We build and refit small production cells, and our customers want one robot that moves between machines during the week.
We need a force-controlled robot arm on a wheeled cabinet cart, for polishing, inserting, screwdriving and machine tending.

1. Volume is 200 sets a year. Works cost should stay under 25,000 euros a set.
2. It carries 10 kg, centred at the tool face, and holds it as long as the job needs, out to 900 mm from the middle of the arm's base.
3. The tool returns to a taught point within ±0.05 mm.
4. It holds a set push at the tool, notices contact anywhere along the moving arm, and can be led by hand. It must reach round a fixture without disturbing the tool's position.
5. The tool face follows ISO 9409-1-50-4-M6. Beside it we need an 8-pin M12 socket with 24 V, 1 A.
6. Coolant splashes and grinding dust are normal: IP65 for the arm, and no cable hanging outside it.
7. One person wheels it through doors 750 mm clear and into a lift 1,100 mm deep. The limit is 260 kg. The cart's top lines up with our 900 mm benches, within 20 mm.
8. At work it stands free on a level floor, no wider than it travels. It must not tip with full load at full reach in any direction, nor in an emergency stop.
9. It runs from an ordinary 200 to 240 V, 10 A socket.
10. An emergency stop is within the operator's reach. Without power the arm stays where it is, and a trapped person can still be freed without driving the motors.
11. The maker is a mid-sized machine builder with machining, sheet metal, welding, electronics and assembly. Foundries, forges, moulders, printing bureaus, extruders, platers and the usual component suppliers are in reach.

**Design reasoning**

## What 10 kg at arm's length asks

I set the shoulder-to-wrist distance at 845 mm. The tool face stands 167 mm from the wrist's axis along the tool and 112 mm aside, so it reaches 1,012 mm when the tool points outward, and 1,046 mm with the wrist turned to its worst angle. There the payload loads the shoulder with 10 × 9.81 × 1.046 = 103 Nm. About 24 kg of arm, centred some 0.55 m out, adds about 130 Nm. The shoulder must therefore hold about 235 Nm continuously.

In the forearm's roll axis the tool face can stand 246 mm off the axis. The payload gives 24 Nm there, and the wrist's own weight brings it to about 33 Nm.

The same 235 Nm tries to tip the cart, so it also sizes the chassis.

## Choices that set the layout

| Question | Taken | Rejected | Why it loses |
|---|---|---|---|
| Reaching round fixtures | seven axes | six | a fixed tool pose leaves the elbow no continuous freedom to move aside |
| Feeling contact | torque sensor in every joint | one force sensor at the wrist | it cannot feel a touch on the forearm |
| Reduction | hollow motor with strain wave gear | planetary gearbox | one arcminute of backlash moves the tool 0.3 mm at 1,012 mm |
| Joint sizes | three | one large size throughout | motors, gears, bearings and brakes would weigh 8.3 kg more |
| Links | sand castings round a core | milled from solid | the curved, closed inside is hard to reach with a cutter |
| Chassis | 20 mm steel plate | the same in aluminium | 37 kg less low down |

Three joint sizes also serve the cost aim. They are built 400, 400 and 600 times a year, instead of seven designs at 200.

## Torque, axis by axis

Continuous torque is motor torque × ratio × 0.7 efficiency, rounded down. Each need is that of the row's most loaded axis at rest, and an estimate until the links are weighed.

| Axes | Need | Gear | Continuous | Peak | Brake at joint |
|---|---|---|---|---|---|
| 1, 2 | 235 Nm | size 32, 160:1 | 2.3 Nm motor: 255 Nm | 330 Nm | 400 Nm |
| 3, 4 | 121 Nm | size 25, 160:1 | 1.22 Nm motor: 135 Nm | 175 Nm | 224 Nm |
| 5, 6, 7 | 33 Nm | size 20, 100:1 | 0.49 Nm motor: 34 Nm | 57 Nm | 70 Nm |

One gear size down fails at the first two rows. Size 25 allows a mean of 140 Nm and size 20 allows 64 Nm.

## A sensor that sees torque and little else

The flexible cup of the gear drives the hub of a six-spoke sensor, and the sensor's rim drives the next link. A crossed roller bearing carries that link through the output ring, so tilting loads bypass the spokes.

In the large joint, 330 Nm over six spokes at 38 mm radius is 1.4 kN each. A spoke 6 × 7 mm and 18.8 mm long then bends to about 320 MPa, somewhat more at the hub; the middle size reaches about 350 MPa. That calls for hardened 420 stainless steel. Two opposite spokes carry strain gauges.

A 20-bit ring reads each output. One count is 2π × 1,012 / 2²⁰ = 0.006 mm at the tool face.

## Keeping four wheels on the floor

The wheels stand 200 mm either side of the middle. The mass budget is 198 kg: 38 for the arm, 160 for cart and controller. With the load, and the cart taken as balanced, 208 × 9.81 × 0.20 = 408 Nm holds it down against 235 Nm. That leaves about 170 Nm.

- The chassis plate weighs 57 kg. In aluminium it would cost 73 Nm of that reserve.
- Free castors could trail 48 mm inward and cut the reserve to about 75 Nm, so each has a swivel lock as well as a wheel brake.
- A shoulder brake can apply 400 Nm, more than the reserve. The controller therefore ramps every emergency stop, on battery if the mains fail, before the brakes close.

## Materials and processes at 200 a year

| Pieces | Material | Process and what it asks |
|---|---|---|
| Base, six links | A356 | sand cast, 5 mm walls, 3 mm stock at milled ends |
| Flange housing, end bells | 6061 | turned and drilled, the housing also milled |
| Tool flange, motor housings, carriers, output rings, cable tubes | 7075 | turned, then drilled or milled |
| Rotor shafts, clamp rings, race nuts | 42CrMo4 | turned; shaft seats ground |
| Torque sensors | stainless 420 | turned, milled, hardened, ground |
| Caps, wrist cover | PA12 | powder printed; catches lie along the layers |
| Chassis plate | S235 | laser cut, drilled in a jig |
| Top and floor plates | 6061 | laser cut, drilled in a jig |
| Cabinet frame | S235 tube, DC01 posts | sawn or bent, welded |
| Panels, door | DC01, 1.5 mm | laser cut and folded |

Each casting and each cap has only 200 copies a year to repay its tooling. This is why I choose sand over die casting, and printing over moulding.

Motors, gears, main bearings, brakes, encoders, castors and controller are bought.

## Splash outside, wires inside

Each seam has a lip seal, with O-rings at the flange and output ring. Caps sit on foam gaskets. Silicone bands cover the radial screws.

Power at 48 V and a data pair pass through a 12 mm bore in each joint. The wires lie loose between two rubber guards, so a turn twists them over a length instead of at one point. They go from drive board to drive board and end at the tool board, which feeds the M12 socket.

## Building it, opening it, freeing someone

The cart is built upward from its chassis. The arm is then built outward from its base: drive into link, output ring with bearing, clamp ring, calibrated sensor, next link. The drive's screws lie under the output ring, so a joint is exchanged as three units.

Three caps and the wrist cover open onto four of the drives. The elbow unit is wired on the bench and joined by two plug pairs, one for power and one for data.

An axis selector and a release button sit in the rear panel below the handle. They pulse one brake open from the battery while the motors stay dead.

## Check against the brief

| Need | Verdict |
|---|---|
| 200 a year, 25,000 euros | not costed; three joint sizes, sand castings and printed caps serve it |
| 10 kg, 900 mm | reach met: 1,012 mm; holding to be tested, once the arm is weighed and its torque needs reworked, as its masses are estimates |
| ±0.05 mm | to be tested, including the give of the 15 mm top plate under the arm and the play of the locked castors |
| Force control, contact, hand guiding | to be tested; every joint has its sensor |
| Reaching round a fixture | met: seventh axis |
| Tool face and socket | tool face met; socket missed: the tool board feeds it 0.8 A, not 1 A. Before release the board's 24 V supply must be sized for 1 A, and its extra heat in the closed hand tested |
| IP65 | to be tested |
| No outside cable | met |
| Door and lift | met with the arm folded over the top: 650 mm wide, 963 mm long over the handle |
| 260 kg | budget 198 kg; adding up the pieces gives nearer 226 kg; met either way, to be weighed |
| One person wheels it | to be tested |
| Bench height | met: 890 mm |
| No tipping at rest | met by calculation: 408 Nm against 235 Nm, with wheels and swivels locked; nothing folds out, so it works at its travelling width |
| No tipping in an emergency stop | to be tested, on the ramp and on the brakes alone |
| 10 A socket | met: 1,500 W at 200 V is 7.5 A, and at a power factor near 1 only a supply under 75% efficient would draw over 10 A |
| Stop, holding, release | stop met at the door side: button 85 mm inside the top's edge; not shown for someone leading the tool on the far side, up to about 1.4 m from it, who needs a second button; holding met by calculation: brakes exceed every load at rest; release to be tested: a pulsed shoulder sinks, so how to lift it off someone underneath must be worked out |

Two weak spots remain. The forearm's roll drive has only 1 Nm in hand, on an estimated wrist weight; if weighing uses that up, it needs a stronger motor. A tool whose weight hangs more than about 15 mm beyond the face must be lighter than 10 kg. And if the ramp itself fails in a fast sideways swing, the brakes can lift two wheels. Outriggers would break the width limit, so the controller needs a safety-rated speed limit instead. It must keep every swing slow enough that the brakes alone cannot tip the loaded cart, and it costs cycle time. Its value must be worked out and tested for the worst pose before release.

The model doesn't have the tool socket's 1 A supply, the speed limit or the second stop button yet.

design.py (build123d, millimetres) builds the pieces and their assembly, and ends with product, the parts list, where each made piece names the folder of its shop programs. Its other words: bodies: what moves as one, the first standing still; joins: how the copies of a body hold; joints: a tree, each at 0 in the pose drawn; stops: copies that meet at the end of a range; couples: gears, screws, belts and cables; rolls: how it runs on the floor; order: each copy with the way it comes from, and how far; show: about six seconds of the product at work; along: threaded on before the wire is fixed; carries: the load of its use; yearly: how many are made in a year; spec: the ratings, loads, sizes and flows of such a product; drives: what moves each axis; tools: tool points with their payload; harnesses: wires and cables with their ends, holds and runs, cut to length. Part 1 of 4:

FILE: design.py
"""Seven-axis force-controlled arm, 10 kg payload, on a wheeled cabinet cart."""

import math
from dataclasses import dataclass
from functools import cache
from typing import NamedTuple

from build123d import *


# ---------------------------------------------------------------- cart

CART_W, CART_L, CORNER_R = 620, 880, 75
TOP_Z, TOP_T, OVERHANG = 890, 15, 15
RAIL, RAIL_WALL, SILL_H, JAMB_W = 40, 3, 80, 60
DECK_Z, DECK_T, PLINTH_H, FLOOR_T = 128, 20, 40, 10
PLINTH_Z = DECK_Z + DECK_T
FLOOR_Z = PLINTH_Z + PLINTH_H
FRAME_Z = FLOOR_Z + FLOOR_T
FRAME_H = TOP_Z - TOP_T - FRAME_Z
END_SPAN, SIDE_SPAN = CART_W - 2 * CORNER_R, CART_L - 2 * CORNER_R
RAIL_X, RAIL_Y = (CART_W - RAIL) / 2, (CART_L - RAIL) / 2
RAIL_R = 4
RIVET_NUT = {4: (6, 10), 5: (7, 11), 6: (9, 13)}  # hole and length as set
JAMB_H = FRAME_H - 2 * RAIL
DOORWAY = SIDE_SPAN - 2 * JAMB_W
END_H = FRAME_H - RAIL - SILL_H
SHEET, POST_T, PANEL_DEPTH, PANEL_GAP, DOOR_GAP = 1.5, 2, 22, 1.5, 3
PANEL_SCREW_X, PANEL_SCREW_IN = 170, 13
SIDE_SCREW_Y = 200
SHIM_T, PIVOT_WASHER_T, PIVOT_WASHERS, PIVOT_PLAY = 3, 1.6, 2, 0.6  # shims and washers are fitted to suit the welded, coated frame
DOOR_W, DOOR_H = DOORWAY - 2 * DOOR_GAP, JAMB_H - 2 * PIVOT_WASHERS * PIVOT_WASHER_T - PIVOT_PLAY
PIVOT_X, PIVOT_IN = DOOR_W / 2 - 18, 10  # concealed pivots
DOOR_SWING = 133
RECESS_W, RECESS_H, RECESS_DEPTH, RECESS_RISE, RECESS_AT = 320, 260, 75, 48, (38, 124)
POCKET_W, POCKET_H, POCKET_DEPTH, POCKET_AT = 75, 200, 60, (-190, 154)
RECESS_PORT, RECESS_PORT_AT = (34, 100), (10, 38)
RECESS_PLUG_D, RECESS_PLUGS = 5, [(-58, 52), (-58, 24)]
RECESS_SLOT, RECESS_SLOT_AT = (44, 18), (-62, 44)
POCKET_PORT_D, POCKET_PORT_AT = 22, (42, 28)
LOCK_AT, LOCK_D, LOCK_FLATS = (-262, -13), 19.3, 16.3  # double-D hole of a 19 mm cam lock
CUT_PLAY = 0.3
STOP_TAB = (60, 20, 3)
VENT, VENT_CUT, VENT_Y = 148, 125, -173
BOND_X, BOND_REACH = -120, 90
INLET_CUT, INLET_AT = (28, 48), (150, -200)  # IEC 60320 C14 module
SELECTOR_AT, RELEASE_AT, SWITCH_DEPTH = (60, 225), (120, 225), 45  # brake release, under the handle
NET_SOCKET_Z, NET_SOCKET_D, NET_HOLE = 22, 16, 16.5
PLINTH_W, PLINTH_L, PLINTH_T, PLINTH_R = 490, 720, 12, 40
PAD_D, PAD_Y = 80, 372
PLINTH_END = PAD_D / 2 + 1
PLINTH_BOLTS = [(PLINTH_W / 2, -280), (PLINTH_W / 2, 0), (PLINTH_W / 2, 280)]
DECK_WINDOW = (400, 430)
SKIRT_T, SKIRT_H, GUSSET_H, GUSSET_Y, GUSSET_IN = 2, 47, 98, 265, 63
SKIRT_SCREW_X, SKIRT_SCREW_Y, STRIP_SCREW_Y = 200, 340, 115
BALLAST, BALLAST_Y, BALLAST_BOLT_X = (320, 15, 75), 255, 110
CASTOR_X, CASTOR_Y, CASTOR_H, TRAIL, WHEEL_D, WHEEL_W = 200, 350, 103, 48, 80, 44
CASTOR_PLATE, CASTOR_BOLTS = (100, 80), (80, 60)
ARM_AT, CABLE_HOLE = (0, 275), 70
TOWER_AT, TOWER_PCD = (-245, 277), 74
STOP_AT, STOP_HOLE, STOP_PLATE_D, STOP_PLATE_T = (240, 28), 22.5, 86, 3  # IEC 60947-5-1 hole, in a panel of 1 to 6
STOP_WELL, STOP_PCD, STUD_FOOT = 40, 64, 0.8
ENTRY_AT, ENTRY_D, TOP_PLUGS, PLUG_D = (235, 295), 60, [(0, -88), (0, -392)], 14
HANDLE_D, HANDLE_X, HANDLE_Y, HANDLE_UP = 30, 190, 490, 18
BRACKET_W, BRACKET_D, BRACKET_TOE, BRACKET_SOLE = 26, 36, 76, 10
BRACKET_BOLTS = [(0, -45), (0, -63)]
CONTROLLER, CONTROLLER_AT = (230, 420, 230), (-90, -110)
PORT_PROUD, TIE_MOUNT_H = 6, 5
DIN_RAIL_L, DIN_RAIL_AT, EARTH_AT = 120, (150, 250), [(70, 340), (70, 230), (200, 50)]

# ---------------------------------------------------------------- arm

POSE = (-8, 27.5, 0, 103.5, 0, 41, -13)
BASE_H, FOOT_D, FOOT_PCD, FLARE_H, FOOT_SEAT = 145, 180, 160, 62, 13
FOOT_BOLTS, FOOT_BOLT_ANGLE, FOOT_DOWEL_ANGLE, FOOT_SLOT_L = 6, 15, 45, 8
LEDGE_D, LEDGE_Z, LEDGE_T, LEDGE_PCD, SOCKET_PLATE_D, BASE_SOCKET_D = 100, 8, 8, 112, 124, 25
WALL, STOCK = 5, 3  # cast wall and machining stock
SEAM = 0.5
RING_Z, RING_W, RING_T, RING_SUNK = 1.5, 9, 1.3, 1
RADIAL_Z = RING_Z + RING_W / 2
PILOT_L, PILOT_PLAY, LIP_T = 15, 0.08, 5  # socket of a driven link
LIP_PLAY, LIP_LEAD = 0.16, 0.8  # its sealing bore, and the length of that bore's 30 degree lead-in
INDEX_PIN, INDEX_PROUD, PIN_PLAY = (4, 8), 1.5, 0.02  # the pin that clocks a link on its output
MOUTH_L, SEAT_T, FLANGE_Z = 14, 10, -5  # mouth of a link that houses a drive
MARK_FROM_RING, MARK_ANGLE = 30, 60
CAP_WALL, GASKET_T, GASKET_GAP, GASKET_R, GASKET_BAND, LUG_D, LUG_T = 2.5, 2, 1.35, 10, (0.4, 4), 12, 6
CATCH_W, CATCH_T, CATCH_PLAY, CATCH_SUNK, BARB = 10, 1.6, 0.2, 4, (0.8, 3.3)  # the barb's overlap and length
CATCH_LAND, CATCH_SLOT = (10, 0, 12), (16, 1.2, 0)  # diameter of the cutter, depth behind the land, top above the ledge
CATCH_RUN, CATCH_FLOOR = CATCH_W + 1, -4
WRIST_AT, WRIST_UP, WRIST_DOWN, COVER_H, COVER_PCD = (110, -112), 57, 62, 15, 96
HAND_L, HAND_FLOOR, HAND_R = 93, 8, 11
FITTING_Z, FITTING_PAD, FITTING_SUNK, FITTING_D = 66, 28, 2, 16
FITTING_L, FITTING_T, SOCKET_PAD, SOCKET_SCREW_PCD = 11, 1.5, (30, 30, 4), 23
TOOL_COLLAR_D, TOOL_COLLAR_T, TOOL_T, TOOL_SPIGOT, TOOL_BOLT_PCD = 75, 9, 12, 40, 64
TOOL_DOWEL = (4, 12)

# ---------------------------------------------------------------- joint modules

TUBE_D, TUBE_BORE = 14.99, 12
GEAR_SCREWS, PRELOAD_T = 16, 0.8
SHAFT_BORE, ROTOR_SEAT = 16, 28
FRONT_BEARING, REAR_BEARING, TUBE_BEARING, RACE_GRIP = (25, 37, 7), (20, 32, 7), (15, 21, 4), 0.015
TUBE_BEARING_FLANGE, TUBE_GRIP, TUBE_FLOAT, TUBE_SEAT, TUBE_FLAT = (23, 0.8), 0.03, 0.8, 14, 6.8
SNAP_RING, SNAP_GAP, SNAP_LAND = (38.2, 34.6, 0.7), 5, 1.3
SHAFT_SEAL, TUBE_SEAL = (25, 32, 4), (15, 21, 3)
CAM_SEAT, CAM_FLATS, CAM_W, BRAKE_SEAT, BRAKE_FLATS = 23, 21, 7, 19.8, 18.6
NUT_THREAD, NUT_RELIEF, NUT_D, NUT_FLATS, NUT_L = 20, (18.6, 2), 28, (26, 4), 9
CROSS_W, CROSS_LIP, SPIGOT_L, CLAMP_T, CLAMP_GAP = 13, 3.3, 1.5, 4, 0.15
RACE_NUT_T, RACE_PITCH, RACE_SLOTS, RACE_SLOT = 5, 1, 8, (4, 1.5)
SENSOR_DOWEL, DOWEL_SUNK, DOWEL_HOLE = (2.5, 10), 4, 2.6
SPOKE_T, SPOKES, GAUGE = 7, 6, (14, 6, 0.5)
BRAKE_T, READER_T = 14, 13
ENCODER_D, ENCODER_T, ENCODER_SEAT, READ_GAP, SET_SCREW = 33, 4, 18, 0.5, (2.5, 6)
BOARD_D, BOARD_T, BOARD_PCD, BOARD_LIFT = 86, 1.6, 78, 30
BRIDGE_AT, HEAT_PAD = (-1.5, -27), (40, 14)
NOTCH_W, NOTCH_R, MOTOR_LEAD_ANGLE, BRAKE_LEAD_ANGLE = 14, 34, 45, 315
TORQUE_BOARD_D, TORQUE_BOARD_BORE, TORQUE_PCD, TORQUE_LIFT = 80, 54, 62, 5
TONGUE_W = 6
TOOL_BOARD_D, TOOL_BOARD_PCD, TOOL_BOARD_LIFT = 90, 80, 7
STOP_PIN_L, STOP_PIN_GRIP, STOP_REACH, STOP_PLAY, SHOULDER_STOP = 24, 0.02, 6, 0.5, 155
DRIVE_DOWEL_L, TRACK_R = 16, 2
STOP_TOP = FLANGE_Z + 1 + STOP_REACH
STOP_PIN_Z = STOP_TOP - STOP_PIN_L
GUARD_BORE, GUARD_T, LEAD_HOLE = 4.4, 1.5, 8
PITCH = {3: 0.5, 4: 0.7, 5: 0.8, 6: 1, 8: 1.25, 16: 1.5, 20: 1}
CLEARANCE = {3: 3.4, 4: 4.5, 5: 5.5, 6: 6.6, 8: 9}
HEAD = {3: 5.5, 4: 7, 5: 8.5, 6: 10, 8: 13}


@dataclass(eq=False)
class Module:
    """One size of joint. Its z runs along the axis, from the seam toward the driven link."""

    size: int  # of the strain wave gear
    ratio: int
    rated: int  # under the gear's limit for mean torque, and the motor's own through the gear at an efficiency of 70%
    peak: int  # the drive's current limit, under the gear's repeated peak
    speed: int
    travel: int  # each way from the middle to the stop
    d: float  # of the links at the seam
    seat_bore: float
    lip_bore: float
    radial_screws: int
    index: float  # angle of the pin among them, where the housing's neck would hide a screw
    mount: tuple  # thread, pitch circle, count
    gear: tuple  # circular spline's diameter and width, cup's diameter, its length beyond the circular spline
    gear_screw: tuple  # thread, pitch circle, length
    gear_z: float
    stator: tuple  # diameter, bore, length over the end turns
    cross_bore: float
    clamp_screws: int
    hub_screw: tuple  # thread, pitch circle, length
    hub_sunk: float  # seat of their heads, under the sensor's face
    rim_d: float
    rim_screw: tuple
    spoke_w: float
    ring_bore: float
    brake_d: float
    lead_r: float
    boss_bore: float  # of the flexspline
    stop: tuple  # diameter of the pin, its radius from the axis
    lug: float  # degrees that the stop lug takes up, opposite the pin; 0 where the pin itself is the stop

    def __post_init__(self):
        self.mouth_d, self.pilot_d = self.d - 7, self.d - 12
        self.gear_d, self.gear_w, self.cup_d, gear_l = self.gear
        self.stator_d, self.stator_bore, stator_l = self.stator
        self.housing_d = self.stator_d + 12
        self.cross_d, self.hub_d = self.cross_bore + 30, self.cross_bore - 17
        self.stop_d, self.stop_r = self.stop
        self.nut_z = self.gear_z + 1 + CAM_W
        self.cup_z = self.gear_z + self.gear_w + gear_l
        self.cross_z = self.cup_z + RACE_NUT_T
        self.clamp_z = self.cross_z + CROSS_W
        self.nose_z = self.clamp_z - SPIGOT_L - CLAMP_GAP
        self.web_z = self.clamp_z + CLAMP_T + 1
        self.front_z = self.web_z + SPOKE_T
        self.hub_z = self.front_z - self.hub_sunk
        self.race_thread, self.rim_screw_l = self.cross_d + 2, 8 + 2 * self.rim_screw[0]
        self.tube_flange_t = self.hub_screw[2] - (self.hub_z - self.cup_z + 3)
        self.wall_z = self.gear_z - 9
        self.front_bearing_z = self.gear_z - 12.5
        self.snap_z = self.front_bearing_z - SNAP_RING[2]
        self.core_z = self.wall_z - 6
        self.core_l = stator_l - 10
        self.rear_z = self.wall_z - 3 - stator_l
        self.rear_bearing_z = self.rear_z - 2.5
        self.bell_z = self.rear_z - 5
        self.brake_z = self.bell_z - BRAKE_T
        self.shaft_z = self.brake_z - READ_GAP - ENCODER_T
        self.tube_bearing_z = self.shaft_z - READ_GAP - TUBE_BEARING[2]
        self.tube_z = self.tube_bearing_z - TUBE_FLOAT - ENCODER_T
        self.board_z = self.bell_z - BOARD_LIFT


# The gears have the sizes of the cup sets CSG-32, CSG-25 and CSG-20-2A. Their limits for mean and repeated peak torque
# are 281 and 484, 140 and 229, 64 and 107 Nm.
LARGE = Module(32, ratio=160, rated=255, peak=330, speed=100, travel=163, d=142, seat_bore=113, lip_bore=126, radial_screws=12, index=30,
               mount=(5, 123, 12), gear=(110, 14, 82, 28), gear_screw=(5, 100, 30), gear_z=-2, stator=(100, 62, 33), cross_bore=70, clamp_screws=24,
               hub_screw=(8, 40, 45), hub_sunk=3, rim_d=116, rim_screw=(4, 108, 16), spoke_w=6, ring_bore=115, brake_d=70, lead_r=42, boss_bore=26, stop=(6, 59.6), lug=16)
MEDIUM = Module(25, ratio=160, rated=135, peak=175, speed=120, travel=163, d=118, seat_bore=93, lip_bore=103, radial_screws=11, index=30,
                mount=(4, 101, 12), gear=(85, 10, 64, 24), gear_screw=(4, 75, 25), gear_z=-8, stator=(80, 50, 26), cross_bore=60, clamp_screws=18,
                hub_screw=(6, 30, 40), hub_sunk=3, rim_d=102, rim_screw=(3, 96, 16), spoke_w=4.5, ring_bore=92.5, brake_d=56, lead_r=35, boss_bore=20, stop=(5, 48.6), lug=16)
SMALL = Module(20, ratio=100, rated=34, peak=57, speed=220, travel=173, d=118, seat_bore=93, lip_bore=103, radial_screws=8, index=45,
               mount=(4, 101, 8), gear=(70, 7.5, 51, 21.5), gear_screw=(3, 62, 25), gear_z=-4, stator=(60, 38, 21), cross_bore=50, clamp_screws=8,
               hub_screw=(5, 24, 35), hub_sunk=4, rim_d=96, rim_screw=(3, 88, 8), spoke_w=3, ring_bore=88, brake_d=48, lead_r=27, boss_bore=16, stop=(5, 48.6), lug=0)

# ---------------------------------------------------------------- links


class Cap(NamedTuple):
    rim: tuple  # (x, z) of the seat: over the axis, at its knee, at its tip
    face: float  # x of the flat face
    screws: tuple  # (y, z)
    catches: tuple  # (y, z) of the land in the link's wall, and degrees from y toward that wall


class Link(NamedTuple):
    """A link bends from its pitch seam (x = 0) down to its roll seam. Each row steers one oval section:
    x and z on the inside of the bend, x and z on the outside, y of the middle, half width, fullness inside and outside."""

    rows: tuple
    cap: Cap = None

    @property
    def end(self):
        inner_x, z, outer_x, _, y = self.rows[-1][:5]
        return Vector((inner_x + outer_x) / 2, y, z)


SHOULDER = Link((
    (0, -71, 0, 71, 0, 71, 2, 2),
    (2, -71, 20, 71, 0, 71, 2, 2),
    (4, -71, 55, 71, 0, 71, 2, 2),
    (6, -72, 115, 70, 0, 70, 2, 2),
    (6, -75, 175, 63, 0, 60, 2.3, 2),
    (3, -79, 162, -8, 0, 59, 2.9, 2),
    (-7, -88, 112, -68, 0, 62, 2.9, 2),
    (-14, -118, 97, -113, 0, 67, 2.5, 2),
    (-32, -165, 98, -165, 0, 70, 2, 2),
    (-42, -212, 100, -212, 0, 71, 2, 2),
    (-42, -244, 100, -244, 0, 71, 2, 2),
    (-42, -258, 100, -258, 0, 71, 2, 2)),
    Cap(((98, 71), (92, -94), (100, -118)), 105, ((19, 55), (-24, -77)), ((-47, 44, 142), (53.5, -44.5, -9))))
UPPER_ARM = Link((
    (0, -71, 0, 71, 0, 71, 2, 2),
    (6, -71, 20, 71, 0, 71, 2, 2),
    (12, -71, 50, 71, 0, 71, 2, 2),
    (17, -72, 112, 72, 0, 71, 2, 2.1),
    (20, -76, 143, 57, 0, 70, 2, 2.5),
    (20, -83, 143, 0, 0, 68, 2, 2.7),
    (20, -105, 134, -71, 0, 65, 2, 2.2),
    (18, -134, 128, -128, 0, 61, 2, 2),
    (13, -176, 128, -176, 0, 59, 2, 2),
    (10, -201, 128, -201, 0, 59, 2, 2),
    (10, -216, 128, -216, 0, 59, 2, 2)))
ELBOW = Link((
    (0, -59, 0, 59, 0, 59, 2, 2),
    (6, -59, 20, 59, 0, 59, 2, 2),
    (12, -59, 50, 59, 0, 59, 2, 2),
    (15, -60, 83, 59, 0, 59, 2, 2),
    (16, -64, 111, 46, 0, 59, 2, 2.2),
    (16, -71, 112, 0, -2, 59, 2, 2.3),
    (16, -93, 121, -59, -9, 61, 2, 2.1),
    (15, -148, 133, -143, -26, 62, 2, 2),
    (15, -190, 134, -190, -30, 60, 2, 2),
    (15, -219, 133, -219, -30, 59, 2, 2),
    (15, -234, 133, -234, -30, 59, 2, 2)))
FOREARM_ROOT = Link((
    (0, -59, 0, 59, 0, 59, 2, 2),
    (2, -59, 20, 59, 0, 59, 2, 2),
    (4, -59, 65, 59, 0, 59, 2, 2),
    (6, -60, 128, 58, 0, 58, 2, 2),
    (7, -63, 187, 51, 0, 52, 2.2, 2),
    (6, -68, 174, -8, -2, 52, 2.5, 2),
    (5, -80, 131, -52, -7, 54, 2.3, 2),
    (3, -94, 110, -88, -14, 57, 2, 2),
    (-3, -122, 113, -122, -23, 59, 2, 2),
    (-3, -154, 115, -154, -30, 59, 2, 2),
    (-3, -178, 115, -178, -30, 59, 2, 2),
    (-3, -192, 115, -192, -30, 59, 2, 2)),
    Cap(((103, 59), (95, -50), (113, -92)), 116, ((-42, -46), (14, -70)), ((-23, 48.5, 117), (45.5, 25, 23))))
FOREARM = Link((
    (0, -59, 0, 59, 0, 59, 2, 2),
    (2, -59, 20, 59, 0, 59, 2, 2),
    (4, -59, 52, 59, 0, 59, 2, 2),
    (6, -60, 106, 58, 0, 58, 2, 2),
    (6, -63, 165, 51, 0, 50, 2.3, 2),
    (3, -68, 152, -8, 0, 49, 2.9, 2),
    (-4, -77, 102, -54, 0, 51, 2.8, 2),
    (-14, -96, 88, -88, 0, 55, 2.3, 2),
    (-24, -129, 91, -129, 0, 58, 2, 2),
    (-27, -165, 91, -165, 0, 59, 2, 2),
    (-27, -189, 91, -189, 0, 59, 2, 2),
    (-27, -203, 91, -203, 0, 59, 2, 2)),
    Cap(((87, 59), (81, -70), (91, -92)), 95, ((-6, 43), (27, -60)), ((-44.5, -40, 188), (47, 20, 15))))
WRIST = Link((
    (0, -59, 0, 59, 0, 59, 2, 2),
    (6, -59, 15, 59, 0, 59, 2, 2),
    (13, -59, 40, 59, 0, 59, 2, 2),
    (26, -60, 80, 58, 0, 58, 2, 2),
    (46, -68, 128, 22, 0, 53, 2, 2),
    (56, -84, 152, -40, 0, 49, 2, 2),
    (62, -104, 159, -88, 0, 47, 2, 2),
    (64, -122, 158, -112, 0, 46, 2, 2)))


# ---------------------------------------------------------------- skeleton

def frame(origin, x, z):
    return Location(Plane(origin, x_dir=x, z_dir=z))


def roll_mouth(link):
    return frame(link.end, (1, 0, 0), (0, 0, -1))


def roll_socket(link):
    return Pos(link.end)


FLIP = Rot(180, 0, 0)
PITCH_MOUTH = frame((0, 0, 0), (0, 0, -1), (-1, 0, 0))
PITCH_SOCKET = frame((0, 0, 0), (0, 0, -1), (1, 0, 0))
BASE_MOUTH = Pos(0, 0, BASE_H)
WRIST_MOUTH = frame((WRIST_AT[0], -WRIST_DOWN, WRIST_AT[1]), (0, 0, 1), (0, -1, 0))
WRIST_TOP = WRIST_MOUTH * Pos(0, 0, -WRIST_DOWN - WRIST_UP) * FLIP

AT_BASE = Pos(*ARM_AT, TOP_Z)
AT_SHOULDER = AT_BASE * BASE_MOUTH * Rot(0, 0, POSE[0]) * Pos(-SHOULDER.end)
AT_UPPER_ARM = AT_SHOULDER * Rot(POSE[1], 0, 0) * Rot(0, 180, 0)
AT_ELBOW = AT_UPPER_ARM * roll_mouth(UPPER_ARM) * Rot(0, 0, POSE[2]) * Pos(-ELBOW.end)
AT_FOREARM_ROOT = AT_ELBOW * Rot(0, 0, 180) * Rot(POSE[3] + 180, 0, 0)
AT_FOREARM = AT_FOREARM_ROOT * roll_mouth(FOREARM_ROOT) * Rot(0, 0, POSE[4]) * Pos(-FOREARM.end)
AT_WRIST = AT_FOREARM * Rot(-POSE[5], 0, 0) * Rot(0, 180, 0)
AT_HAND = AT_WRIST * WRIST_MOUTH * Rot(0, 0, POSE[6])


class ArmJoint(NamedTuple):
    number: int
    name: str
    module: Module
    limits: tuple
    fixed: Location  # of the module's housing
    housed_in: str
    drives: str
    sense: int = 1  # 1 where a rising angle turns the output right-handed about the module's z

    @property
    def output(self):
        """Place of the module's output, which stands at 0 in the middle of the range."""
        return self.fixed * Rot(0, 0, self.sense * (POSE[self.number - 1] - sum(self.limits) / 2))


JOINTS = [
    ArmJoint(1, "base", LARGE, (-160, 160), AT_BASE * BASE_MOUTH, "cart", "link 1"),
    ArmJoint(2, "shoulder", LARGE, (-153, 153), AT_SHOULDER * PITCH_MOUTH, "link 1", "link 2", sense=-1),
    ArmJoint(3, "upper arm", MEDIUM, (-160, 160), AT_UPPER_ARM * roll_mouth(UPPER_ARM), "link 2", "link 3"),
    ArmJoint(4, "elbow", MEDIUM, (-155, 155), AT_FOREARM_ROOT * PITCH_MOUTH, "link 4", "link 3"),
    ArmJoint(5, "forearm", SMALL, (-170, 170), AT_FOREARM_ROOT * roll_mouth(FOREARM_ROOT), "link 4", "link 5"),
    ArmJoint(6, "wrist", SMALL, (-80, 260), AT_FOREARM * PITCH_MOUTH, "link 5", "link 6"),
    ArmJoint(7, "flange", SMALL, (-170, 170), AT_WRIST * WRIST_MOUTH, "link 6", "link 7"),
]


# ---------------------------------------------------------------- features

UP = (Align.CENTER, Align.CENTER, Align.MIN)
DOWN = (Align.CENTER, Align.CENTER, Align.MAX)


class Holes(NamedTuple):
    """A pattern of like holes. Each place stands on the face, with its z out of the metal."""

    places: list
    d: float
    depth: float
    kind: str = "drill"  # or "tap", "ream"
    blind: bool = False
    counterbore: tuple = None  # diameter, depth
    countersink: float = 0


class Keyway(NamedTuple):
    """A round-ended slot for a pin. Its place is the middle of that end, with z out of the metal; it opens toward -x."""

    place: Location
    pin: float
    depth: float


def circle_of(pcd, count, z=0, start=0):
    return [Rot(0, 0, start + 360 * k / count) * Pos(pcd / 2, 0, z) for k in range(count)]


def corners(x, y, z=0):
    return [Pos(i * x, j * y, z) for j in (-1, 1) for i in (-1, 1)]


def from_below(places):
    return [place * FLIP for place in places]


def radial(places):
    return [place * Rot(0, 90, 0) for place in places]


def seats(holes):
    """Where the heads of the screws bear."""
    return [place * Pos(0, 0, -holes.counterbore[1] if holes.counterbore else 0) for place in holes.places]


def chamfered(profile):
    """(radius, z) corners of a profile of (diameter, z) or (diameter, z, chamfer)."""
    points = [Vector(p[0] / 2, p[1]) for p in profile]
    result = []
    for k, (corner, given) in enumerate(zip(points, profile)):
        neighbours = (points[k - 1], points[(k + 1) % len(points)])
        result += [corner + (n - corner).normalized() * given[2] for n in neighbours] if len(given) > 2 else [corner]
    return [(p.X, p.Y) for p in result]


def half_section(profile):
    return Face(Wire.make_polygon([(r, 0, z) for r, z in chamfered(profile)]))


def ring_section(outer, inner, low, high):
    return half_section([(inner, low), (outer, low), (outer, high), (inner, high)])


def drill(*patterns):
    """Cuts hole patterns into the part being built."""
    for h in patterns:
        if h.counterbore:
            profile = [(0, 1), (h.counterbore[0], 1), (h.counterbore[0], -h.counterbore[1]), (h.d, -h.counterbore[1])]
        elif h.countersink:
            profile = [(0, 0.2), (h.countersink + 0.4, 0.2), (h.d, (h.d - h.countersink) / 2)]
        else:
            profile = [(0, 0.5), (h.d, 0.5)]
        d, depth = h.d, h.depth
        profile.append((d, -depth))
        if h.blind and h.kind != "drill":
            d, depth = (d - PITCH[d], depth + 2 * PITCH[d]) if h.kind == "tap" else (d - 0.2, depth + 0.8)
            profile += [(d, -h.depth), (d, -depth)]
        profile.append((0, -depth - h.blind * d / 2 / math.tan(math.radians(70))))
        tool = Solid.revolve(half_section(profile), 360, Axis.Z)
        add([place * tool for place in h.places], mode=Mode.SUBTRACT)


def cut_keyway(keyway):
    with BuildSketch(Plane(keyway.place * Pos(-keyway.pin / 2, 0, 0.5)), mode=Mode.PRIVATE) as slot:
        SlotCenterToCenter(keyway.pin, keyway.pin + PIN_PLAY)
    extrude(slot.sketch, -keyway.depth - 0.5, mode=Mode.SUBTRACT)


def sector(inner, outer, angle, rounded):
    """Part of a ring between two radii, so many degrees each way from x, with that many of its corners rounded, the outer ones first."""
    with BuildSketch(mode=Mode.PRIVATE) as sketch:
        with BuildLine():
            near, far = (CenterArc((0, 0), inner, -angle, 2 * angle), CenterArc((0, 0), outer, -angle, 2 * angle))
            Line(near @ 0, far @ 0)
            Line(near @ 1, far @ 1)
        make_face()
        fillet(sketch.vertices().sort_by_distance((0, 0, 0))[-rounded:], TRACK_R)
    return sketch.sketch


def bent_strip(points, radii, thickness):
    """Section of bent sheet, from the corners and radii of its outside, which turns left."""
    with BuildSketch(mode=Mode.PRIVATE) as strip:
        with BuildLine():
            FilletPolyline(*points, radius=radii)
            offset(amount=thickness, side=Side.LEFT)
        make_face()
    return strip.sketch


# ---------------------------------------------------------------- the links' skin

def row_at(rows, t):
    """The row at t (0 to 1) on the cubic B-spline that the rows steer."""
    spans = len(rows) - 3
    knots = [0] * 3 + [k / spans for k in range(spans + 1)] + [1] * 3
    first = min(int(t * spans), spans - 1)
    near = list(rows[first:first + 4])
    for level in (1, 2, 3):
        for k in range(3, level - 1, -1):
            share = (t - knots[first + k]) / (knots[first + k + 4 - level] - knots[first + k])
            near[k] = [a + (b - a) * share for a, b in zip(near[k - 1], near[k])]
    return near[3]


def skin_point(row, angle):
    """The point of a section at that angle from the outside of the bend."""
    inner_x, inner_z, outer_x, outer_z, y, half, *fullness = row
    c, s = math.cos(math.radians(angle)), math.sin(math.radians(angle))
    n = fullness[c > 0]
    r = (abs(c) ** n + abs(s) ** n) ** (-1 / n)
    share = (1 + r * c) / 2
    return Vector(inner_x + (outer_x - inner_x) * share, y + half * r * s, inner_z + (outer_z - inner_z) * share)


def oval(points):
    """A smooth closed line through the points, in four quarters."""
    count, quarter = len(points), len(points) // 4
    ways = [(points[(k + 1) % count] - points[k - 1]) / 2 for k in range(count + 1)]
    return Wire([Edge.make_spline((points * 2)[k:k + quarter + 1], [ways[k], ways[k + quarter]], parameters=list(range(quarter + 1)), scale=False)
                 for k in range(0, count, quarter)])


@cache
def link_body(link, wall=0, sections=36, around=24):
    """The link's outer body with stock on both ends or, with a wall, the room inside it."""
    wires, past = [], STOCK + 3 + wall
    for k in range(sections + 1):
        before, row, after = (row_at(link.rows, min(max(k / sections + step, 0), 1)) for step in (-0.002, 0, 0.002))
        points = []
        for angle in (180 + 360 * i / around for i in range(around)):
            across = skin_point(row, angle + 1) - skin_point(row, angle - 1)
            along = skin_point(after, angle) - skin_point(before, angle)
            if k in (0, sections):
                along = Vector(row[3] - row[1], 0, row[0] - row[2])
            shift = along.normalized() * past * ((k == sections) - (k == 0))
            points.append(skin_point(row, angle) + shift + across.cross(along).normalized() * wall)
        wires.append(oval(points))
    return Solid.make_loft(wires)


def mouth_collar(m):
    """Cast ring that the drive's flange is screwed to."""
    bore, back = m.seat_bore - 2 * STOCK, -MOUTH_L - SEAT_T
    root, front = m.d - 2 * WALL - 2.8, STOCK - MOUTH_L
    return half_section([(bore, back, 2), (root, back), (m.d - 4, back - 4), (m.d - 4, front + 4), (root, front), (bore, front, 2)])


def mouth_cut(m):
    back = -MOUTH_L - SEAT_T - 1
    return half_section([(0, back), (m.seat_bore, back), (m.seat_bore, -MOUTH_L), (m.mouth_d, -MOUTH_L), (m.mouth_d, 0, 0.5),
                         (m.d + 4, 0), (m.d + 4, 20), (0, 20)])


def socket_collar(m):
    """Cast ring from which the pilot bore and its shoulder are cut."""
    bore, back = m.lip_bore - 4, PILOT_L + LIP_T
    return half_section([(bore, -20), (m.d - 4, -20), (m.d - 4, back + 6), (bore, back)])


def lip_lead_in(m):
    """The seam's O-ring passes the screw holes and the index slot without touching, and is first squeezed here."""
    return [(m.lip_bore + 2 * LIP_LEAD * math.tan(math.radians(30)), PILOT_L), (m.lip_bore, PILOT_L + LIP_LEAD)]


def socket_cut(m):
    """Pilot bore with lead-in and shoulder, sealing bore, end face, and the groove of the cyan ring."""
    back, groove = PILOT_L + LIP_T + 4, m.d - 2 * RING_SUNK
    return half_section([(0, -20), (m.d + 3, -20), (m.d + 3, RING_Z + RING_W), (groove, RING_Z + RING_W), (groove, RING_Z),
                         (m.d + 1.5, RING_Z), (m.d + 1.5, SEAM), (m.pilot_d, SEAM, 0.5), (m.pilot_d, PILOT_L),
                         *lip_lead_in(m), (m.lip_bore, back), (0, back)])


def mouth_holes(m, at):
    thread, pcd, count = m.mount
    return Holes([at * place for place in circle_of(pcd, count, -MOUTH_L, 180 / count)], thread, SEAT_T + 0.2, "tap")


def seam_places(m, d):
    """Round a seam: the index pin, and then the radial screws."""
    return radial(circle_of(d, m.radial_screws + 1, RADIAL_Z, m.index))


def socket_holes(m, at=Location()):
    return Holes([at * place for place in seam_places(m, m.d - 2 * RING_SUNK)[1:]], 4.2, 6, countersink=7.6)


def socket_keyway(m, at=Location()):
    return Keyway(at * Rot(0, 0, m.index) * Pos(m.pilot_d / 2 + INDEX_PROUD, 0, SEAM) * FLIP, INDEX_PIN[0], RADIAL_Z + INDEX_PIN[0] / 2)


def mouth_keyway(m, at):
    """The pin in the drive's flange clocks the drive in it."""
    return Keyway(at * Pos(m.stop_r, 0, -MOUTH_L), m.stop_d, 0.5 - STOP_PIN_Z - MOUTH_L)


def clocked(link, socket):
    """The socket, turned as the output that carries it."""
    return socket * Rot(0, 0, 0 if socket is not PITCH_SOCKET else 90 if link is WRIST else 180)


def gauge_holes(places):
    """Plugged holes for the zeroing gauge. Those on the two sides of a seam stand in line when its axis is at 0."""
    return Holes([place * Pos(0, 0, 1.5) for place in radial(places)], 6, WALL + 3.5, "tap")


def by_seam(m, at, angle, ringed):
    return at * Rot(0, 0, angle) * Pos(m.d / 2, 0, MARK_FROM_RING + 4 * ringed)


def mark_holes(link):
    """By the roll seam, and by the pitch seam. Those at base"""
    roll, pitch = roll_socket(link), PITCH_SOCKET
    return gauge_holes([by_seam(*mark) for mark in {
        SHOULDER: [(LARGE, roll, 90, True), (LARGE, pitch, 90, False)],
        UPPER_ARM: [(MEDIUM, roll, 180 + MARK_ANGLE, False), (LARGE, pitch, 90, True)],
        ELBOW: [(MEDIUM, roll, 180 - MARK_ANGLE, True), (MEDIUM, pitch, 90, True)],
        FOREARM_ROOT: [(SMALL, roll, -MARK_ANGLE, False), (MEDIUM, pitch, 90, False)],
        FOREARM: [(SMALL, roll, MARK_ANGLE, True)]}[link]])


def rim_planes(cap, z):
    """x of the cap's two seat planes at the height z."""
    return [x0 + (x1 - x0) * (z - z0) / (z1 - z0) for (x0, z0), (x1, z1) in zip(cap.rim, cap.rim[1:])]


def beyond_rim(cap, lift=0):
    """Side view of all that lies outside the cap's seat."""
    top, low = cap.rim[0][1] + 20, cap.rim[2][1] - 25
    edge = [(max(rim_planes(cap, z)) + lift, 0, z) for z in (top, cap.rim[1][1], low)]
    return Face(Wire.make_polygon([*edge, (220, 0, low), (220, 0, top)]))


@cache
def rim_points(link, inset=0, count=36):
    """(y, z) round the line where the cap's seat meets the skin."""
    sides = [], []
    for k in range(1200):
        inner_x, inner_z, outer_x, outer_z, y, half, *fullness = row_at(link.rows, k / 1200)
        inside = [x - inner_x for x in rim_planes(link.cap, inner_z)]
        outside = [outer_x - x for x in rim_planes(link.cap, outer_z)]
        if min(outside) > 0:
            share = max(a / (a + b) for a, b in zip(inside, outside))
            n = fullness[share > 0.5]
            width = half * (1 - abs(2 * share - 1) ** n) ** (1 / n)
            for side, sign in zip(sides, (-1, 1)):
                side.append((y + sign * width, inner_z + (outer_z - inner_z) * share))
    line = Wire.make_polygon(sides[0] + sides[1][::-1])
    points = line.positions([k / count for k in range(count)])
    ahead = [(points[(k + 1) % count] - points[k - 1]).normalized() for k in range(count)]
    return [(p.X - inset * a.Y, p.Y + inset * a.X) for p, a in zip(points, ahead)]


def rim_face(link, x, inset=0):
    points = [(x, y, z) for y, z in rim_points(link, inset)]
    return Face(Wire([Edge.make_spline(points, periodic=True, parameters=list(range(len(points) + 1)))]))


def lug_seats(cap):
    return [frame((round(max(rim_planes(cap, z + 5))) - 1, y, z), (0, 1, 0), (1, 0, 0)) for y, z in cap.screws]


def lug_holes(cap):
    return Holes([seat * Pos(0, 0, 8) for seat in lug_seats(cap)], 3, 8 + LUG_T + 0.2, "tap", counterbore=(10, 8))


def catch_places(cap):
    """On the edge of each ledge that a barb hooks under, with x into the link's wall and z toward the cap."""
    return [frame((round(max(rim_planes(cap, z))) - CATCH_SUNK, y, z), (0, 1, 0), (1, 0, 0)) * Rot(0, 0, angle) for y, z, angle in cap.catches]


def cut_catch_seat(place):
    """A flat land in the cast wall, and the slot behind it."""
    for cutter, depth, top in (CATCH_LAND, CATCH_SLOT):
        with BuildSketch(Plane(place * Pos(depth - cutter / 2, 0, CATCH_FLOOR)), mode=Mode.PRIVATE) as slot:
            SlotCenterToCenter(CATCH_RUN, cutter, rotation=90)
        extrude(slot.sketch, top - CATCH_FLOOR, mode=Mode.SUBTRACT)


ENDS = {  # for each link, the sockets that an output carries and the mouths that house a drive
    SHOULDER: ([(LARGE, roll_socket(SHOULDER))], [(LARGE, PITCH_MOUTH)]),
    UPPER_ARM: ([(LARGE, PITCH_SOCKET)], [(MEDIUM, roll_mouth(UPPER_ARM))]),
    ELBOW: ([(MEDIUM, roll_socket(ELBOW)), (MEDIUM, PITCH_SOCKET)], []),
    FOREARM_ROOT: ([], [(MEDIUM, PITCH_MOUTH), (SMALL, roll_mouth(FOREARM_ROOT))]),
    FOREARM: ([(SMALL, roll_socket(FOREARM))], [(SMALL, PITCH_MOUTH)]),
    WRIST: ([(SMALL, PITCH_SOCKET)], [(SMALL, WRIST_MOUTH)]),
}
COVER_HOLES = Holes([WRIST_TOP * place for place in circle_of(COVER_PCD, 2, 0, 90)], 3, LUG_T + 0.2, "tap")


@cache
def link_core(link):
    """The room that the sand core leaves in a link."""
    sockets, mouths = ENDS[link]
    with BuildPart() as core:
        add(link_body(link, WALL))
        if link is WRIST:
            revolve(WRIST_TOP * ring_section(SMALL.d - 2 * WALL, 0, -WRIST_UP - WRIST_DOWN - 10, 10), Axis(WRIST_TOP))
            with BuildSketch(*[Plane(place * Pos(10, 0, -LUG_T)) for place in COVER_HOLES.places]):
                SlotCenterToCenter(20, LUG_D)
            extrude(amount=LUG_T + STOCK, mode=Mode.SUBTRACT)
        for m, at in sockets:
            revolve(at * socket_collar(m), Axis(at), mode=Mode.SUBTRACT)
        for m, at in mouths:
            revolve(at * mouth_collar(m), Axis(at), mode=Mode.SUBTRACT)
        if link.cap:
            extrude(rim_face(link, link.cap.rim[1][0] - 6, WALL + 4), 30, dir=(1, 0, 0))
        for seat in lug_seats(link.cap) if link.cap else ():
            to_wall = 90 if seat.position.Z > 0 else -20 if seat.position.Y > 0 else 200
            with BuildSketch(Plane(seat * Rot(0, 0, to_wall) * Pos(25, 0, -LUG_T))):
                SlotCenterToCenter(50, LUG_D)
            extrude(amount=LUG_T + 1.5, mode=Mode.SUBTRACT)
    return core.part


def cast_link(link):
    sockets, mouths = ENDS[link]
    core = link_core(link)
    with BuildPart() as part:
        add(link_body(link))
        if link is WRIST:
            revolve(WRIST_TOP * ring_section(SMALL.d, 0, -WRIST_UP - WRIST_DOWN - STOCK, 0), Axis(WRIST_TOP))
        add(core, mode=Mode.SUBTRACT)
        for m, at in sockets:
            revolve(at * socket_cut(m), Axis(at), mode=Mode.SUBTRACT)
            drill(socket_holes(m, clocked(link, at)))
            cut_keyway(socket_keyway(m, clocked(link, at)))
        for m, at in mouths:
            revolve(at * mouth_cut(m), Axis(at), mode=Mode.SUBTRACT)
            drill(mouth_holes(m, at))
            cut_keyway(mouth_keyway(m, at))
        if link.cap:
            extrude(beyond_rim(link.cap), 100, both=True, mode=Mode.SUBTRACT)
            drill(lug_holes(link.cap))
            for place in catch_places(link.cap):
                cut_catch_seat(place)
        if link is WRIST:
            drill(COVER_HOLES)
        else:
            drill(mark_holes(link))
    return part.part


def make_shoulder_link():
    return cast_link(SHOULDER)


def make_upper_arm_link():
    return cast_link(UPPER_ARM)


def make_elbow_link():
    return cast_link(ELBOW)


def make_forearm_root():
    return cast_link(FOREARM_ROOT)


def make_forearm_link():
    return cast_link(FOREARM)


def make_wrist_housing():
    return cast_link(WRIST)


# ---------------------------------------------------------------- caps, gaskets and rings

def cap_screw_seats(cap):
    """Each head sits 4 above its lug, or 10 in the elbow's cap, which leaves it under the face."""
    return [seat * Pos(0, 0, 10 if cap is FOREARM_ROOT.cap else 4) for seat in lug_seats(cap)]


def beyond_gasket(cap):
    """Side view of all that lies outside the squeezed gasket, which rounds the seat's knee."""
    side = Face(beyond_rim(cap).outer_wire().offset_2d(-GASKET_GAP, Kind.INTERSECTION))
    return side.fillet_2d(GASKET_R, [side.vertices().sort_by(Axis.X)[0]])


def catch_section(root):
    """A spring arm with a square barb and a lead-in of 30 degrees. Two of them hold the rim down on the gasket where the screws are far."""
    (overlap, length), back, crest = BARB, -CATCH_PLAY - CATCH_T, -0.5
    nose = overlap - (length + crest) * math.tan(math.radians(30))
    outline = [(back, root), (back, -length), (nose, -length), (overlap, crest), (overlap, 0), (-CATCH_PLAY, 0), (-CATCH_PLAY, root)]
    return Face(Wire.make_polygon([(x, 0, z) for x, z in outline]))


def link_cap(link):
    cap, edge = link.cap, 5
    with BuildPart() as part:
        for wall, mode in ((0, Mode.ADD), (CAP_WALL, Mode.SUBTRACT)):
            bends = [math.radians(a) for a in (0, 20, 40, 60, 80)]
            loft([rim_face(link, cap.face - edge + (edge - wall) * math.sin(a), 0.2 + wall + (edge + 1 - wall) * (1 - math.cos(a))) for a in bends], mode=mode)
            extrude(rim_face(link, cap.face - edge, 0.2 + wall), 30, dir=(-1, 0, 0), mode=mode)
        extrude(beyond_gasket(cap), 100, both=True, mode=Mode.INTERSECT)
        for lug, head in zip(lug_seats(cap), cap_screw_seats(cap)):
            with Locations(lug):
                Cylinder(4.7, cap.face - lug.position.X - 1.5, align=UP)
            drill(Holes([head * Pos(0, 0, 15)], CLEARANCE[3], 30, counterbore=(6.4, 15)))
        for place in catch_places(cap):
            extrude(place * catch_section(cap.face - place.position.X - 1.5), CATCH_W / 2, both=True)
    return part.part


def cap_gasket(link):
    """Soft closed-cell foam, which pushes back with about 25 kPa as it sits."""
    with BuildPart() as seat:
        for inset, mode in zip(GASKET_BAND, (Mode.ADD, Mode.SUBTRACT)):
            extrude(rim_face(link, 60, inset), 70, dir=(1, 0, 0), mode=mode)
        extrude(beyond_rim(link.cap), 100, both=True, mode=Mode.SUBTRACT)
    with BuildPart() as part:
        for land in seat.faces().filter_by(GeomType.PLANE).filter_by(lambda face: face.normal_at().X > 0.5):
            extrude(land, GASKET_T)
    return part.part


def make_shoulder_cap():
    return link_cap(SHOULDER)


def make_elbow_cap():
    return link_cap(FOREARM_ROOT)


def make_wrist_cap():
    return link_cap(FOREARM)


def make_shoulder_gasket():
    return cap_gasket(SHOULDER)


def make_elbow_gasket():
    return cap_gasket(FOREARM_ROOT)


def make_wrist_gasket():
    return cap_gasket(FOREARM)


COVER_SCREWS = Holes(circle_of(COVER_PCD, 2, COVER_H, 90), CLEARANCE[3], COVER_H + 1, counterbore=(6.4, COVER_H - 4))


def make_wrist_cover():
    rim = GASKET_GAP
    with BuildPart() as part:
        with BuildSketch(Plane.XZ):
            with Locations((0, rim)):
                Ellipse(SMALL.d / 2, COVER_H)
                Ellipse(SMALL.d / 2 - 4, COVER_H - CAP_WALL, mode=Mode.SUBTRACT)
                Rectangle(SMALL.d, SMALL.d, align=Align.MIN, mode=Mode.INTERSECT)
        revolve(axis=Axis.Z)
        with Locations(*circle_of(COVER_PCD, 2, 0, 90)):
            Cylinder(4.7, COVER_H, align=UP)
        with BuildSketch(Plane.XZ):
            with Locations((0, rim)):
                Rectangle(SMALL.d / 2 - 3, SMALL.d, align=Align.MIN)
                Ellipse(SMALL.d / 2, COVER_H, mode=Mode.SUBTRACT)
        revolve(axis=Axis.Z, mode=Mode.SUBTRACT)
        drill(COVER_SCREWS)
    return part.part


def plain_ring(outer, inner, low, high):
    with BuildPart() as part:
        revolve(ring_section(outer, inner, low, high), Axis.Z)
    return part.part


COVER_GASKET = (SMALL.d - 0.5, SMALL.d - 8.5)


def make_cover_gasket():
    return plain_ring(*COVER_GASKET, 0, GASKET_T)


def ring_sizes(m):
    groove = m.d - 2 * RING_SUNK
    return groove + 2 * RING_T, groove - 0.08


def seam_ring(m):
    """Elastic band that hides a seam's screws."""
    return plain_ring(*ring_sizes(m), RING_Z, RING_Z + RING_W)


def make_large_ring():
    return seam_ring(LARGE)


def make_small_ring():
    return seam_ring(SMALL)


# ---------------------------------------------------------------- base and hand

FOOT_HOLES = Holes(circle_of(FOOT_PCD, FOOT_BOLTS, FLARE_H, FOOT_BOLT_ANGLE), CLEARANCE[8], FLARE_H, counterbore=(15, FLARE_H - FOOT_SEAT))
FOOT_DOWEL = Holes(from_below(circle_of(FOOT_PCD, 1, 0, FOOT_DOWEL_ANGLE)), 6, 9, "ream", blind=True)
LEDGE_HOLES = Holes(from_below(circle_of(LEDGE_PCD, 3, LEDGE_Z, 90)), 4, LEDGE_T, "tap")
BASE_MARK = gauge_holes([by_seam(LARGE, BASE_MOUTH * FLIP, -90, False)])


def base_outline():
    r = LARGE.d / 2
    with BuildSketch(Plane.XZ, mode=Mode.PRIVATE) as half:
        with BuildLine():
            Polyline((r, FLARE_H + 16), (r, BASE_H + 2 * STOCK), (0, BASE_H + 2 * STOCK), (0, -2 * STOCK), (FOOT_D / 2, -2 * STOCK), (FOOT_D / 2, 3))
            Spline((FOOT_D / 2, 3), (r + 3, FLARE_H - 12), (r, FLARE_H + 16), tangents=((-0.35, 1), (0, 1)))
        make_face()
    return half.sketch


def base_room():
    """Half section of the base's core."""
    bore, ledge = LARGE.d - 2 * WALL, LEDGE_Z + LEDGE_T
    room = half_section([(0, -20), (bore + 8, -20), (bore + 8, LEDGE_Z - 2), (LEDGE_D, LEDGE_Z - 2), (LEDGE_D, ledge), (bore, ledge, 3),
                         (bore, BASE_H + 20), (0, BASE_H + 20)])
    return room - BASE_MOUTH * mouth_collar(LARGE)


def foot_slot():
    """The second dowel stands in a slot that points at the first, and only clocks the base."""
    with BuildSketch(mode=Mode.PRIVATE) as slot:
        with PolarLocations(FOOT_PCD / 2, 1, FOOT_DOWEL_ANGLE + 180):
            SlotOverall(FOOT_SLOT_L, FOOT_DOWEL.d + PIN_PLAY)
    return slot.sketch.face()


def make_base():
    with BuildPart() as part:
        revolve(base_outline(), Axis.Z)
        revolve(base_room(), Axis.Z, mode=Mode.SUBTRACT)
        revolve(BASE_MOUTH * mouth_cut(LARGE), Axis.Z, mode=Mode.SUBTRACT)
        split(bisect_by=Plane.XY)
        Cylinder(SOCKET_PLATE_D / 2 + 1, LEDGE_Z, align=UP, mode=Mode.SUBTRACT)
        drill(mouth_holes(LARGE, BASE_MOUTH), FOOT_HOLES, FOOT_DOWEL, LEDGE_HOLES, BASE_MARK)
        extrude(foot_slot(), FOOT_DOWEL.depth, dir=(0, 0, 1), mode=Mode.SUBTRACT)
        cut_keyway(mouth_keyway(LARGE, BASE_MOUTH))
    return part.part


def make_socket_plate():
    with BuildPart() as part:
        with BuildSketch():
            Circle(SOCKET_PLATE_D / 2)
            Circle(BASE_SOCKET_D / 2 + 0.1, mode=Mode.SUBTRACT)
            with PolarLocations(LEDGE_PCD / 2, 3, 90):
                Circle(CLEARANCE[4] / 2, mode=Mode.SUBTRACT)
        extrude(amount=POST_T)
    return part.part


HAND_FLOOR_Z = HAND_L - HAND_FLOOR
HAND_BOLTS = Holes(from_below(circle_of(TOOL_BOLT_PCD, 6, HAND_FLOOR_Z)), CLEARANCE[4], HAND_FLOOR)
HAND_POSTS = Holes(from_below(circle_of(TOOL_BOARD_PCD, 3, HAND_FLOOR_Z, 30)), 3, 5, "tap", blind=True)
HAND_DOWEL = Holes(circle_of(TOOL_BOLT_PCD, 1, HAND_L, 90), TOOL_DOWEL[0], HAND_FLOOR, "ream")

SOCKET_SIDE, BUTTON_SIDE = radial([Rot(0, 0, a) * Pos(SMALL.d / 2, 0, FITTING_Z) for a in (180, 90)])
SOCKET_SEAT, BUTTON_SEAT = (side * Pos(0, 0, -FITTING_SUNK) for side in (SOCKET_SIDE, BUTTON_SIDE))
SOCKET_FLAT = SOCKET_PAD[0] + 1
SOCKET_HOLE = Holes([SOCKET_SEAT], FITTING_D, 7)
SOCKET_SCREWS = Holes([SOCKET_SEAT * place for place in circle_of(SOCKET_SCREW_PCD, 2, 0, 90)], 3, 7.5, "tap")
BUTTON_HOLE = Holes([BUTTON_SIDE], FITTING_D, 9, "tap", counterbore=(FITTING_PAD, FITTING_SUNK))


def hand_profile():
    m, groove = SMALL, SMALL.d - 2 * RING_SUNK
    return [(m.pilot_d, SEAM, 0.5), (m.d, SEAM), (m.d, RING_Z), (groove, RING_Z), (groove, RING_Z + RING_W), (m.d, RING_Z + RING_W),
            (m.d, HAND_L), (TOOL_SPIGOT, HAND_L, 0.5), (TOOL_SPIGOT, HAND_FLOOR_Z), (m.lip_bore, HAND_FLOOR_Z),
            *lip_lead_in(m)[::-1], (m.pilot_d, PILOT_L)]


def make_flange_housing():
    with BuildPart() as part:
        revolve(half_section(hand_profile()), Axis.Z)
        fillet(part.edges().filter_by(GeomType.CIRCLE).group_by(Axis.Z)[-1].sort_by(SortBy.RADIUS)[-1], HAND_R)
        with BuildSketch(Plane(SOCKET_SEAT)):
            Rectangle(SOCKET_FLAT, SMALL.d)
        extrude(amount=FITTING_SUNK + 1, mode=Mode.SUBTRACT)
        drill(socket_holes(SMALL), HAND_BOLTS, HAND_POSTS, HAND_DOWEL, SOCKET_HOLE, SOCKET_SCREWS, BUTTON_HOLE)
        cut_keyway(socket_keyway(SMALL))
    return part.part


# Tool face to ISO 9409-1-50-4-M6. Its holes are blind, and its back is bedded in flange sealant.
TOOL_PROFILE = [(0, -3), (TOOL_SPIGOT - 0.05, -3, 0.5), (TOOL_SPIGOT - 0.05, 0), (TOOL_COLLAR_D, 0), (TOOL_COLLAR_D, TOOL_COLLAR_T, 0.5),
                (62.98, TOOL_COLLAR_T), (62.98, TOOL_T, 0.5), (0, TOOL_T)]
TOOL_RECESS = (31.5, 6)
TOOL_HOLES = Holes(circle_of(50, 4, TOOL_T, 45), 6, 8, "tap", blind=True)
TOOL_PIN = Holes(circle_of(50, 1, TOOL_T, 90), 6, 7, "ream", blind=True)
TOOL_BOLTS = Holes(from_below(circle_of(TOOL_BOLT_PCD, 6)), 4, 5.2, "tap", blind=True)
TOOL_DOWEL_HOLE = Holes(from_below(circle_of(TOOL_BOLT_PCD, 1, 0, 90)), TOOL_DOWEL[0], 5, "ream", blind=True)


def make_tool_flange():
    with BuildPart() as part:
        revolve(half_section(TOOL_PROFILE), Axis.Z)
        bore, floor = TOOL_RECESS[0], TOOL_T - TOOL_RECESS[1]
        revolve(half_section([(0, floor), (bore, floor), (bore, TOOL_T - 0.5), (bore + 1, TOOL_T), (0, TOOL_T)]), Axis.Z, mode=Mode.SUBTRACT)
        drill(TOOL_HOLES, TOOL_PIN, TOOL_BOLTS, TOOL_DOWEL_HOLE)
    return part.part


# ---------------------------------------------------------------- made pieces of a joint module

BELL_BOSS_D, HOUSING_BOSS_D, WINDING_R = 38, 42, 2
O_RING_CORD, O_RING_SUNK, O_RING_Z, PILOT_RING_Z = 1.5, 1.2, 2.2 - MOUTH_L, PILOT_L + 3
HUB_SEAL_CORD, HUB_GLAND = 2, (1.75, 2.4)  # depth from the hub, width


def lug_radii(m):
    return m.gear_d / 2 + 1, m.stop_r + m.stop_d / 2


def stop_lug(m):
    """It is one with the housing. A hard hit dents its flat face and the track's end, and shears neither."""
    return Rot(0, 0, 180) * sector(*lug_radii(m), m.lug / 2, 2)


def motor_housing_profile(m, lug_ring=False):
    """Stator bore, seal seat, the circular spline's pilot, and the flange with its O-ring groove; as turned, also the ring that the lug is cut from.
    The front bearing lies between a shoulder and a retaining ring, and takes the wave generator's thrust both ways."""
    flange, groove, raised = m.mouth_d - 0.04, m.mouth_d - 2 * O_RING_SUNK, m.gear_z + 3 > FLANGE_Z
    pilot_z = STOP_TOP if raised and m.lug else m.gear_z + 3
    collar = [(m.gear_d + 0.03, pilot_z, 0.4)]
    if lug_ring:
        inner, outer = lug_radii(m)
        collar[:0] = [(2 * outer, FLANGE_Z), (2 * outer, STOP_TOP)] + ([] if raised else [(2 * inner, STOP_TOP), (2 * inner, pilot_z)])
    elif raised:
        collar[:0] = [(m.gear_d + 3, FLANGE_Z), (m.gear_d + 3, pilot_z)]
    seal_z, bearing_z, seat = m.gear_z - 4.5, m.front_bearing_z + FRONT_BEARING[2], FRONT_BEARING[1] - RACE_GRIP
    return [(m.housing_d, m.rear_z, 0.5), (m.housing_d, -MOUTH_L), (flange, -MOUTH_L, 0.4), (flange, O_RING_Z - 1), (groove, O_RING_Z - 1),
            (groove, O_RING_Z + 1), (flange, O_RING_Z + 1), (flange, FLANGE_Z, 0.3), *collar, (m.gear_d + 0.03, m.gear_z),
            (SHAFT_SEAL[1], m.gear_z, 0.4), (SHAFT_SEAL[1], seal_z), (30, seal_z), (30, bearing_z), (seat, bearing_z),
            (seat, m.front_bearing_z), (SNAP_RING[0], m.front_bearing_z), (SNAP_RING[0], m.snap_z), (seat, m.snap_z),
            (seat, m.snap_z - SNAP_LAND, 0.3), (m.stator_d - 3, m.snap_z - SNAP_LAND), (m.stator_d - 3, m.core_z),
            (m.stator_d + 0.05, m.core_z), (m.stator_d + 0.05, m.rear_z, 0.4)]


def winding_room(m):
    """Outer and inner diameter, top and floor of the groove for the stator's end turns."""
    return m.stator_d - 3.4, HOUSING_BOSS_D, m.snap_z - SNAP_LAND, m.wall_z - 0.5


def winding_section(m):
    """In the large size the gear's screw holes end beside the groove, and its round corners leave metal under them."""
    section = ring_section(*winding_room(m))
    return section.fillet_2d(WINDING_R, section.vertices().group_by(Axis.Z)[-1]) if m is LARGE else section


def mount_holes(m):
    thread, pcd, count = m.mount
    return Holes(circle_of(pcd, count, FLANGE_Z, 180 / count), CLEARANCE[thread], MOUTH_L + FLANGE_Z, counterbore=(HEAD[thread] + 0.5, thread + 0.2))


def stop_pin_hole(m):
    return Holes([Pos(m.stop_r, 0, FLANGE_Z)], m.stop_d - STOP_PIN_GRIP, MOUTH_L + FLANGE_Z, "ream")


def motor_housing_holes(m):
    """Those in the front, and those in the rear."""
    thread, pcd, _ = m.gear_screw
    return ([mount_holes(m), stop_pin_hole(m), Holes(circle_of(pcd, GEAR_SCREWS, m.gear_z), thread, thread + 2.5, "tap", blind=True)],
            [Holes(from_below(circle_of(m.stator_d + 6, 4, m.rear_z)), 3, 6, "tap", blind=True)])


def motor_housing(m):
    front, rear = motor_housing_holes(m)
    with BuildPart() as part:
        revolve(half_section(motor_housing_profile(m)), Axis.Z)
        revolve(winding_section(m), Axis.Z, mode=Mode.SUBTRACT)
        if m.lug:
            extrude(Pos(0, 0, FLANGE_Z) * stop_lug(m), STOP_TOP - FLANGE_Z, dir=(0, 0, 1))
        drill(*front, *rear)
    return part.part


def end_bell_profile(m):
    """The rear bearing slides in its seat, where a wave spring takes up the shaft's end play and its growth with heat."""
    seat, floor = REAR_BEARING[1] + 0.01, m.rear_bearing_z - PRELOAD_T
    outside, spigot_z, top = max(m.housing_d, BOARD_D), m.rear_z + 1.5, m.rear_bearing_z + REAR_BEARING[2]
    return [(outside, m.bell_z, 0.5), (outside, m.rear_z, 0.3), (m.stator_d + 0.02, m.rear_z), (m.stator_d + 0.02, spigot_z, 0.3),
            (BELL_BOSS_D, spigot_z), (BELL_BOSS_D, top, 0.3), (seat, top, 0.4), (seat, floor), (28, floor), (28, m.bell_z, 0.3)]


def bell_screw_holes(m):
    return Holes(from_below(circle_of(m.stator_d + 6, 4, m.bell_z)), CLEARANCE[3], 5)


def lead_hole(m):
    return Holes(from_below(circle_of(2 * m.lead_r, 1, m.bell_z, MOTOR_LEAD_ANGLE)), LEAD_HOLE, 6.5)


def end_bell_holes(m):
    return [bell_screw_holes(m),
            Holes(from_below(circle_of(m.brake_d - 6, 3, m.bell_z) + circle_of(BOARD_PCD, 3, m.bell_z, 15)), 3, 6.5, "tap"),
            lead_hole(m)]


def turned(profile, *patterns):
    with BuildPart() as part:
        revolve(half_section(profile), Axis.Z)
        drill(*patterns)
    return part.part


def end_bell(m):
    return turned(end_bell_profile(m), *end_bell_holes(m))


def shaft_seats(m):
    """Diameter, start and end of the ground seats: rear journal, rotor, front journal with the seal's track, wave generator."""
    return [(REAR_BEARING[0] + 0.01, m.rear_bearing_z, m.rear_bearing_z + REAR_BEARING[2]), (ROTOR_SEAT, m.core_z - m.core_l, m.front_bearing_z),
            (FRONT_BEARING[0] + 0.01, m.front_bearing_z, m.gear_z + 1), (CAM_SEAT, m.gear_z + 1, m.nut_z - 0.5)]


def shaft_thread(m):
    """Start and end of the nut's thread."""
    return m.nut_z - 0.5 + NUT_RELIEF[1], m.nut_z + NUT_L - TUBE_SEAL[2] - 0.5
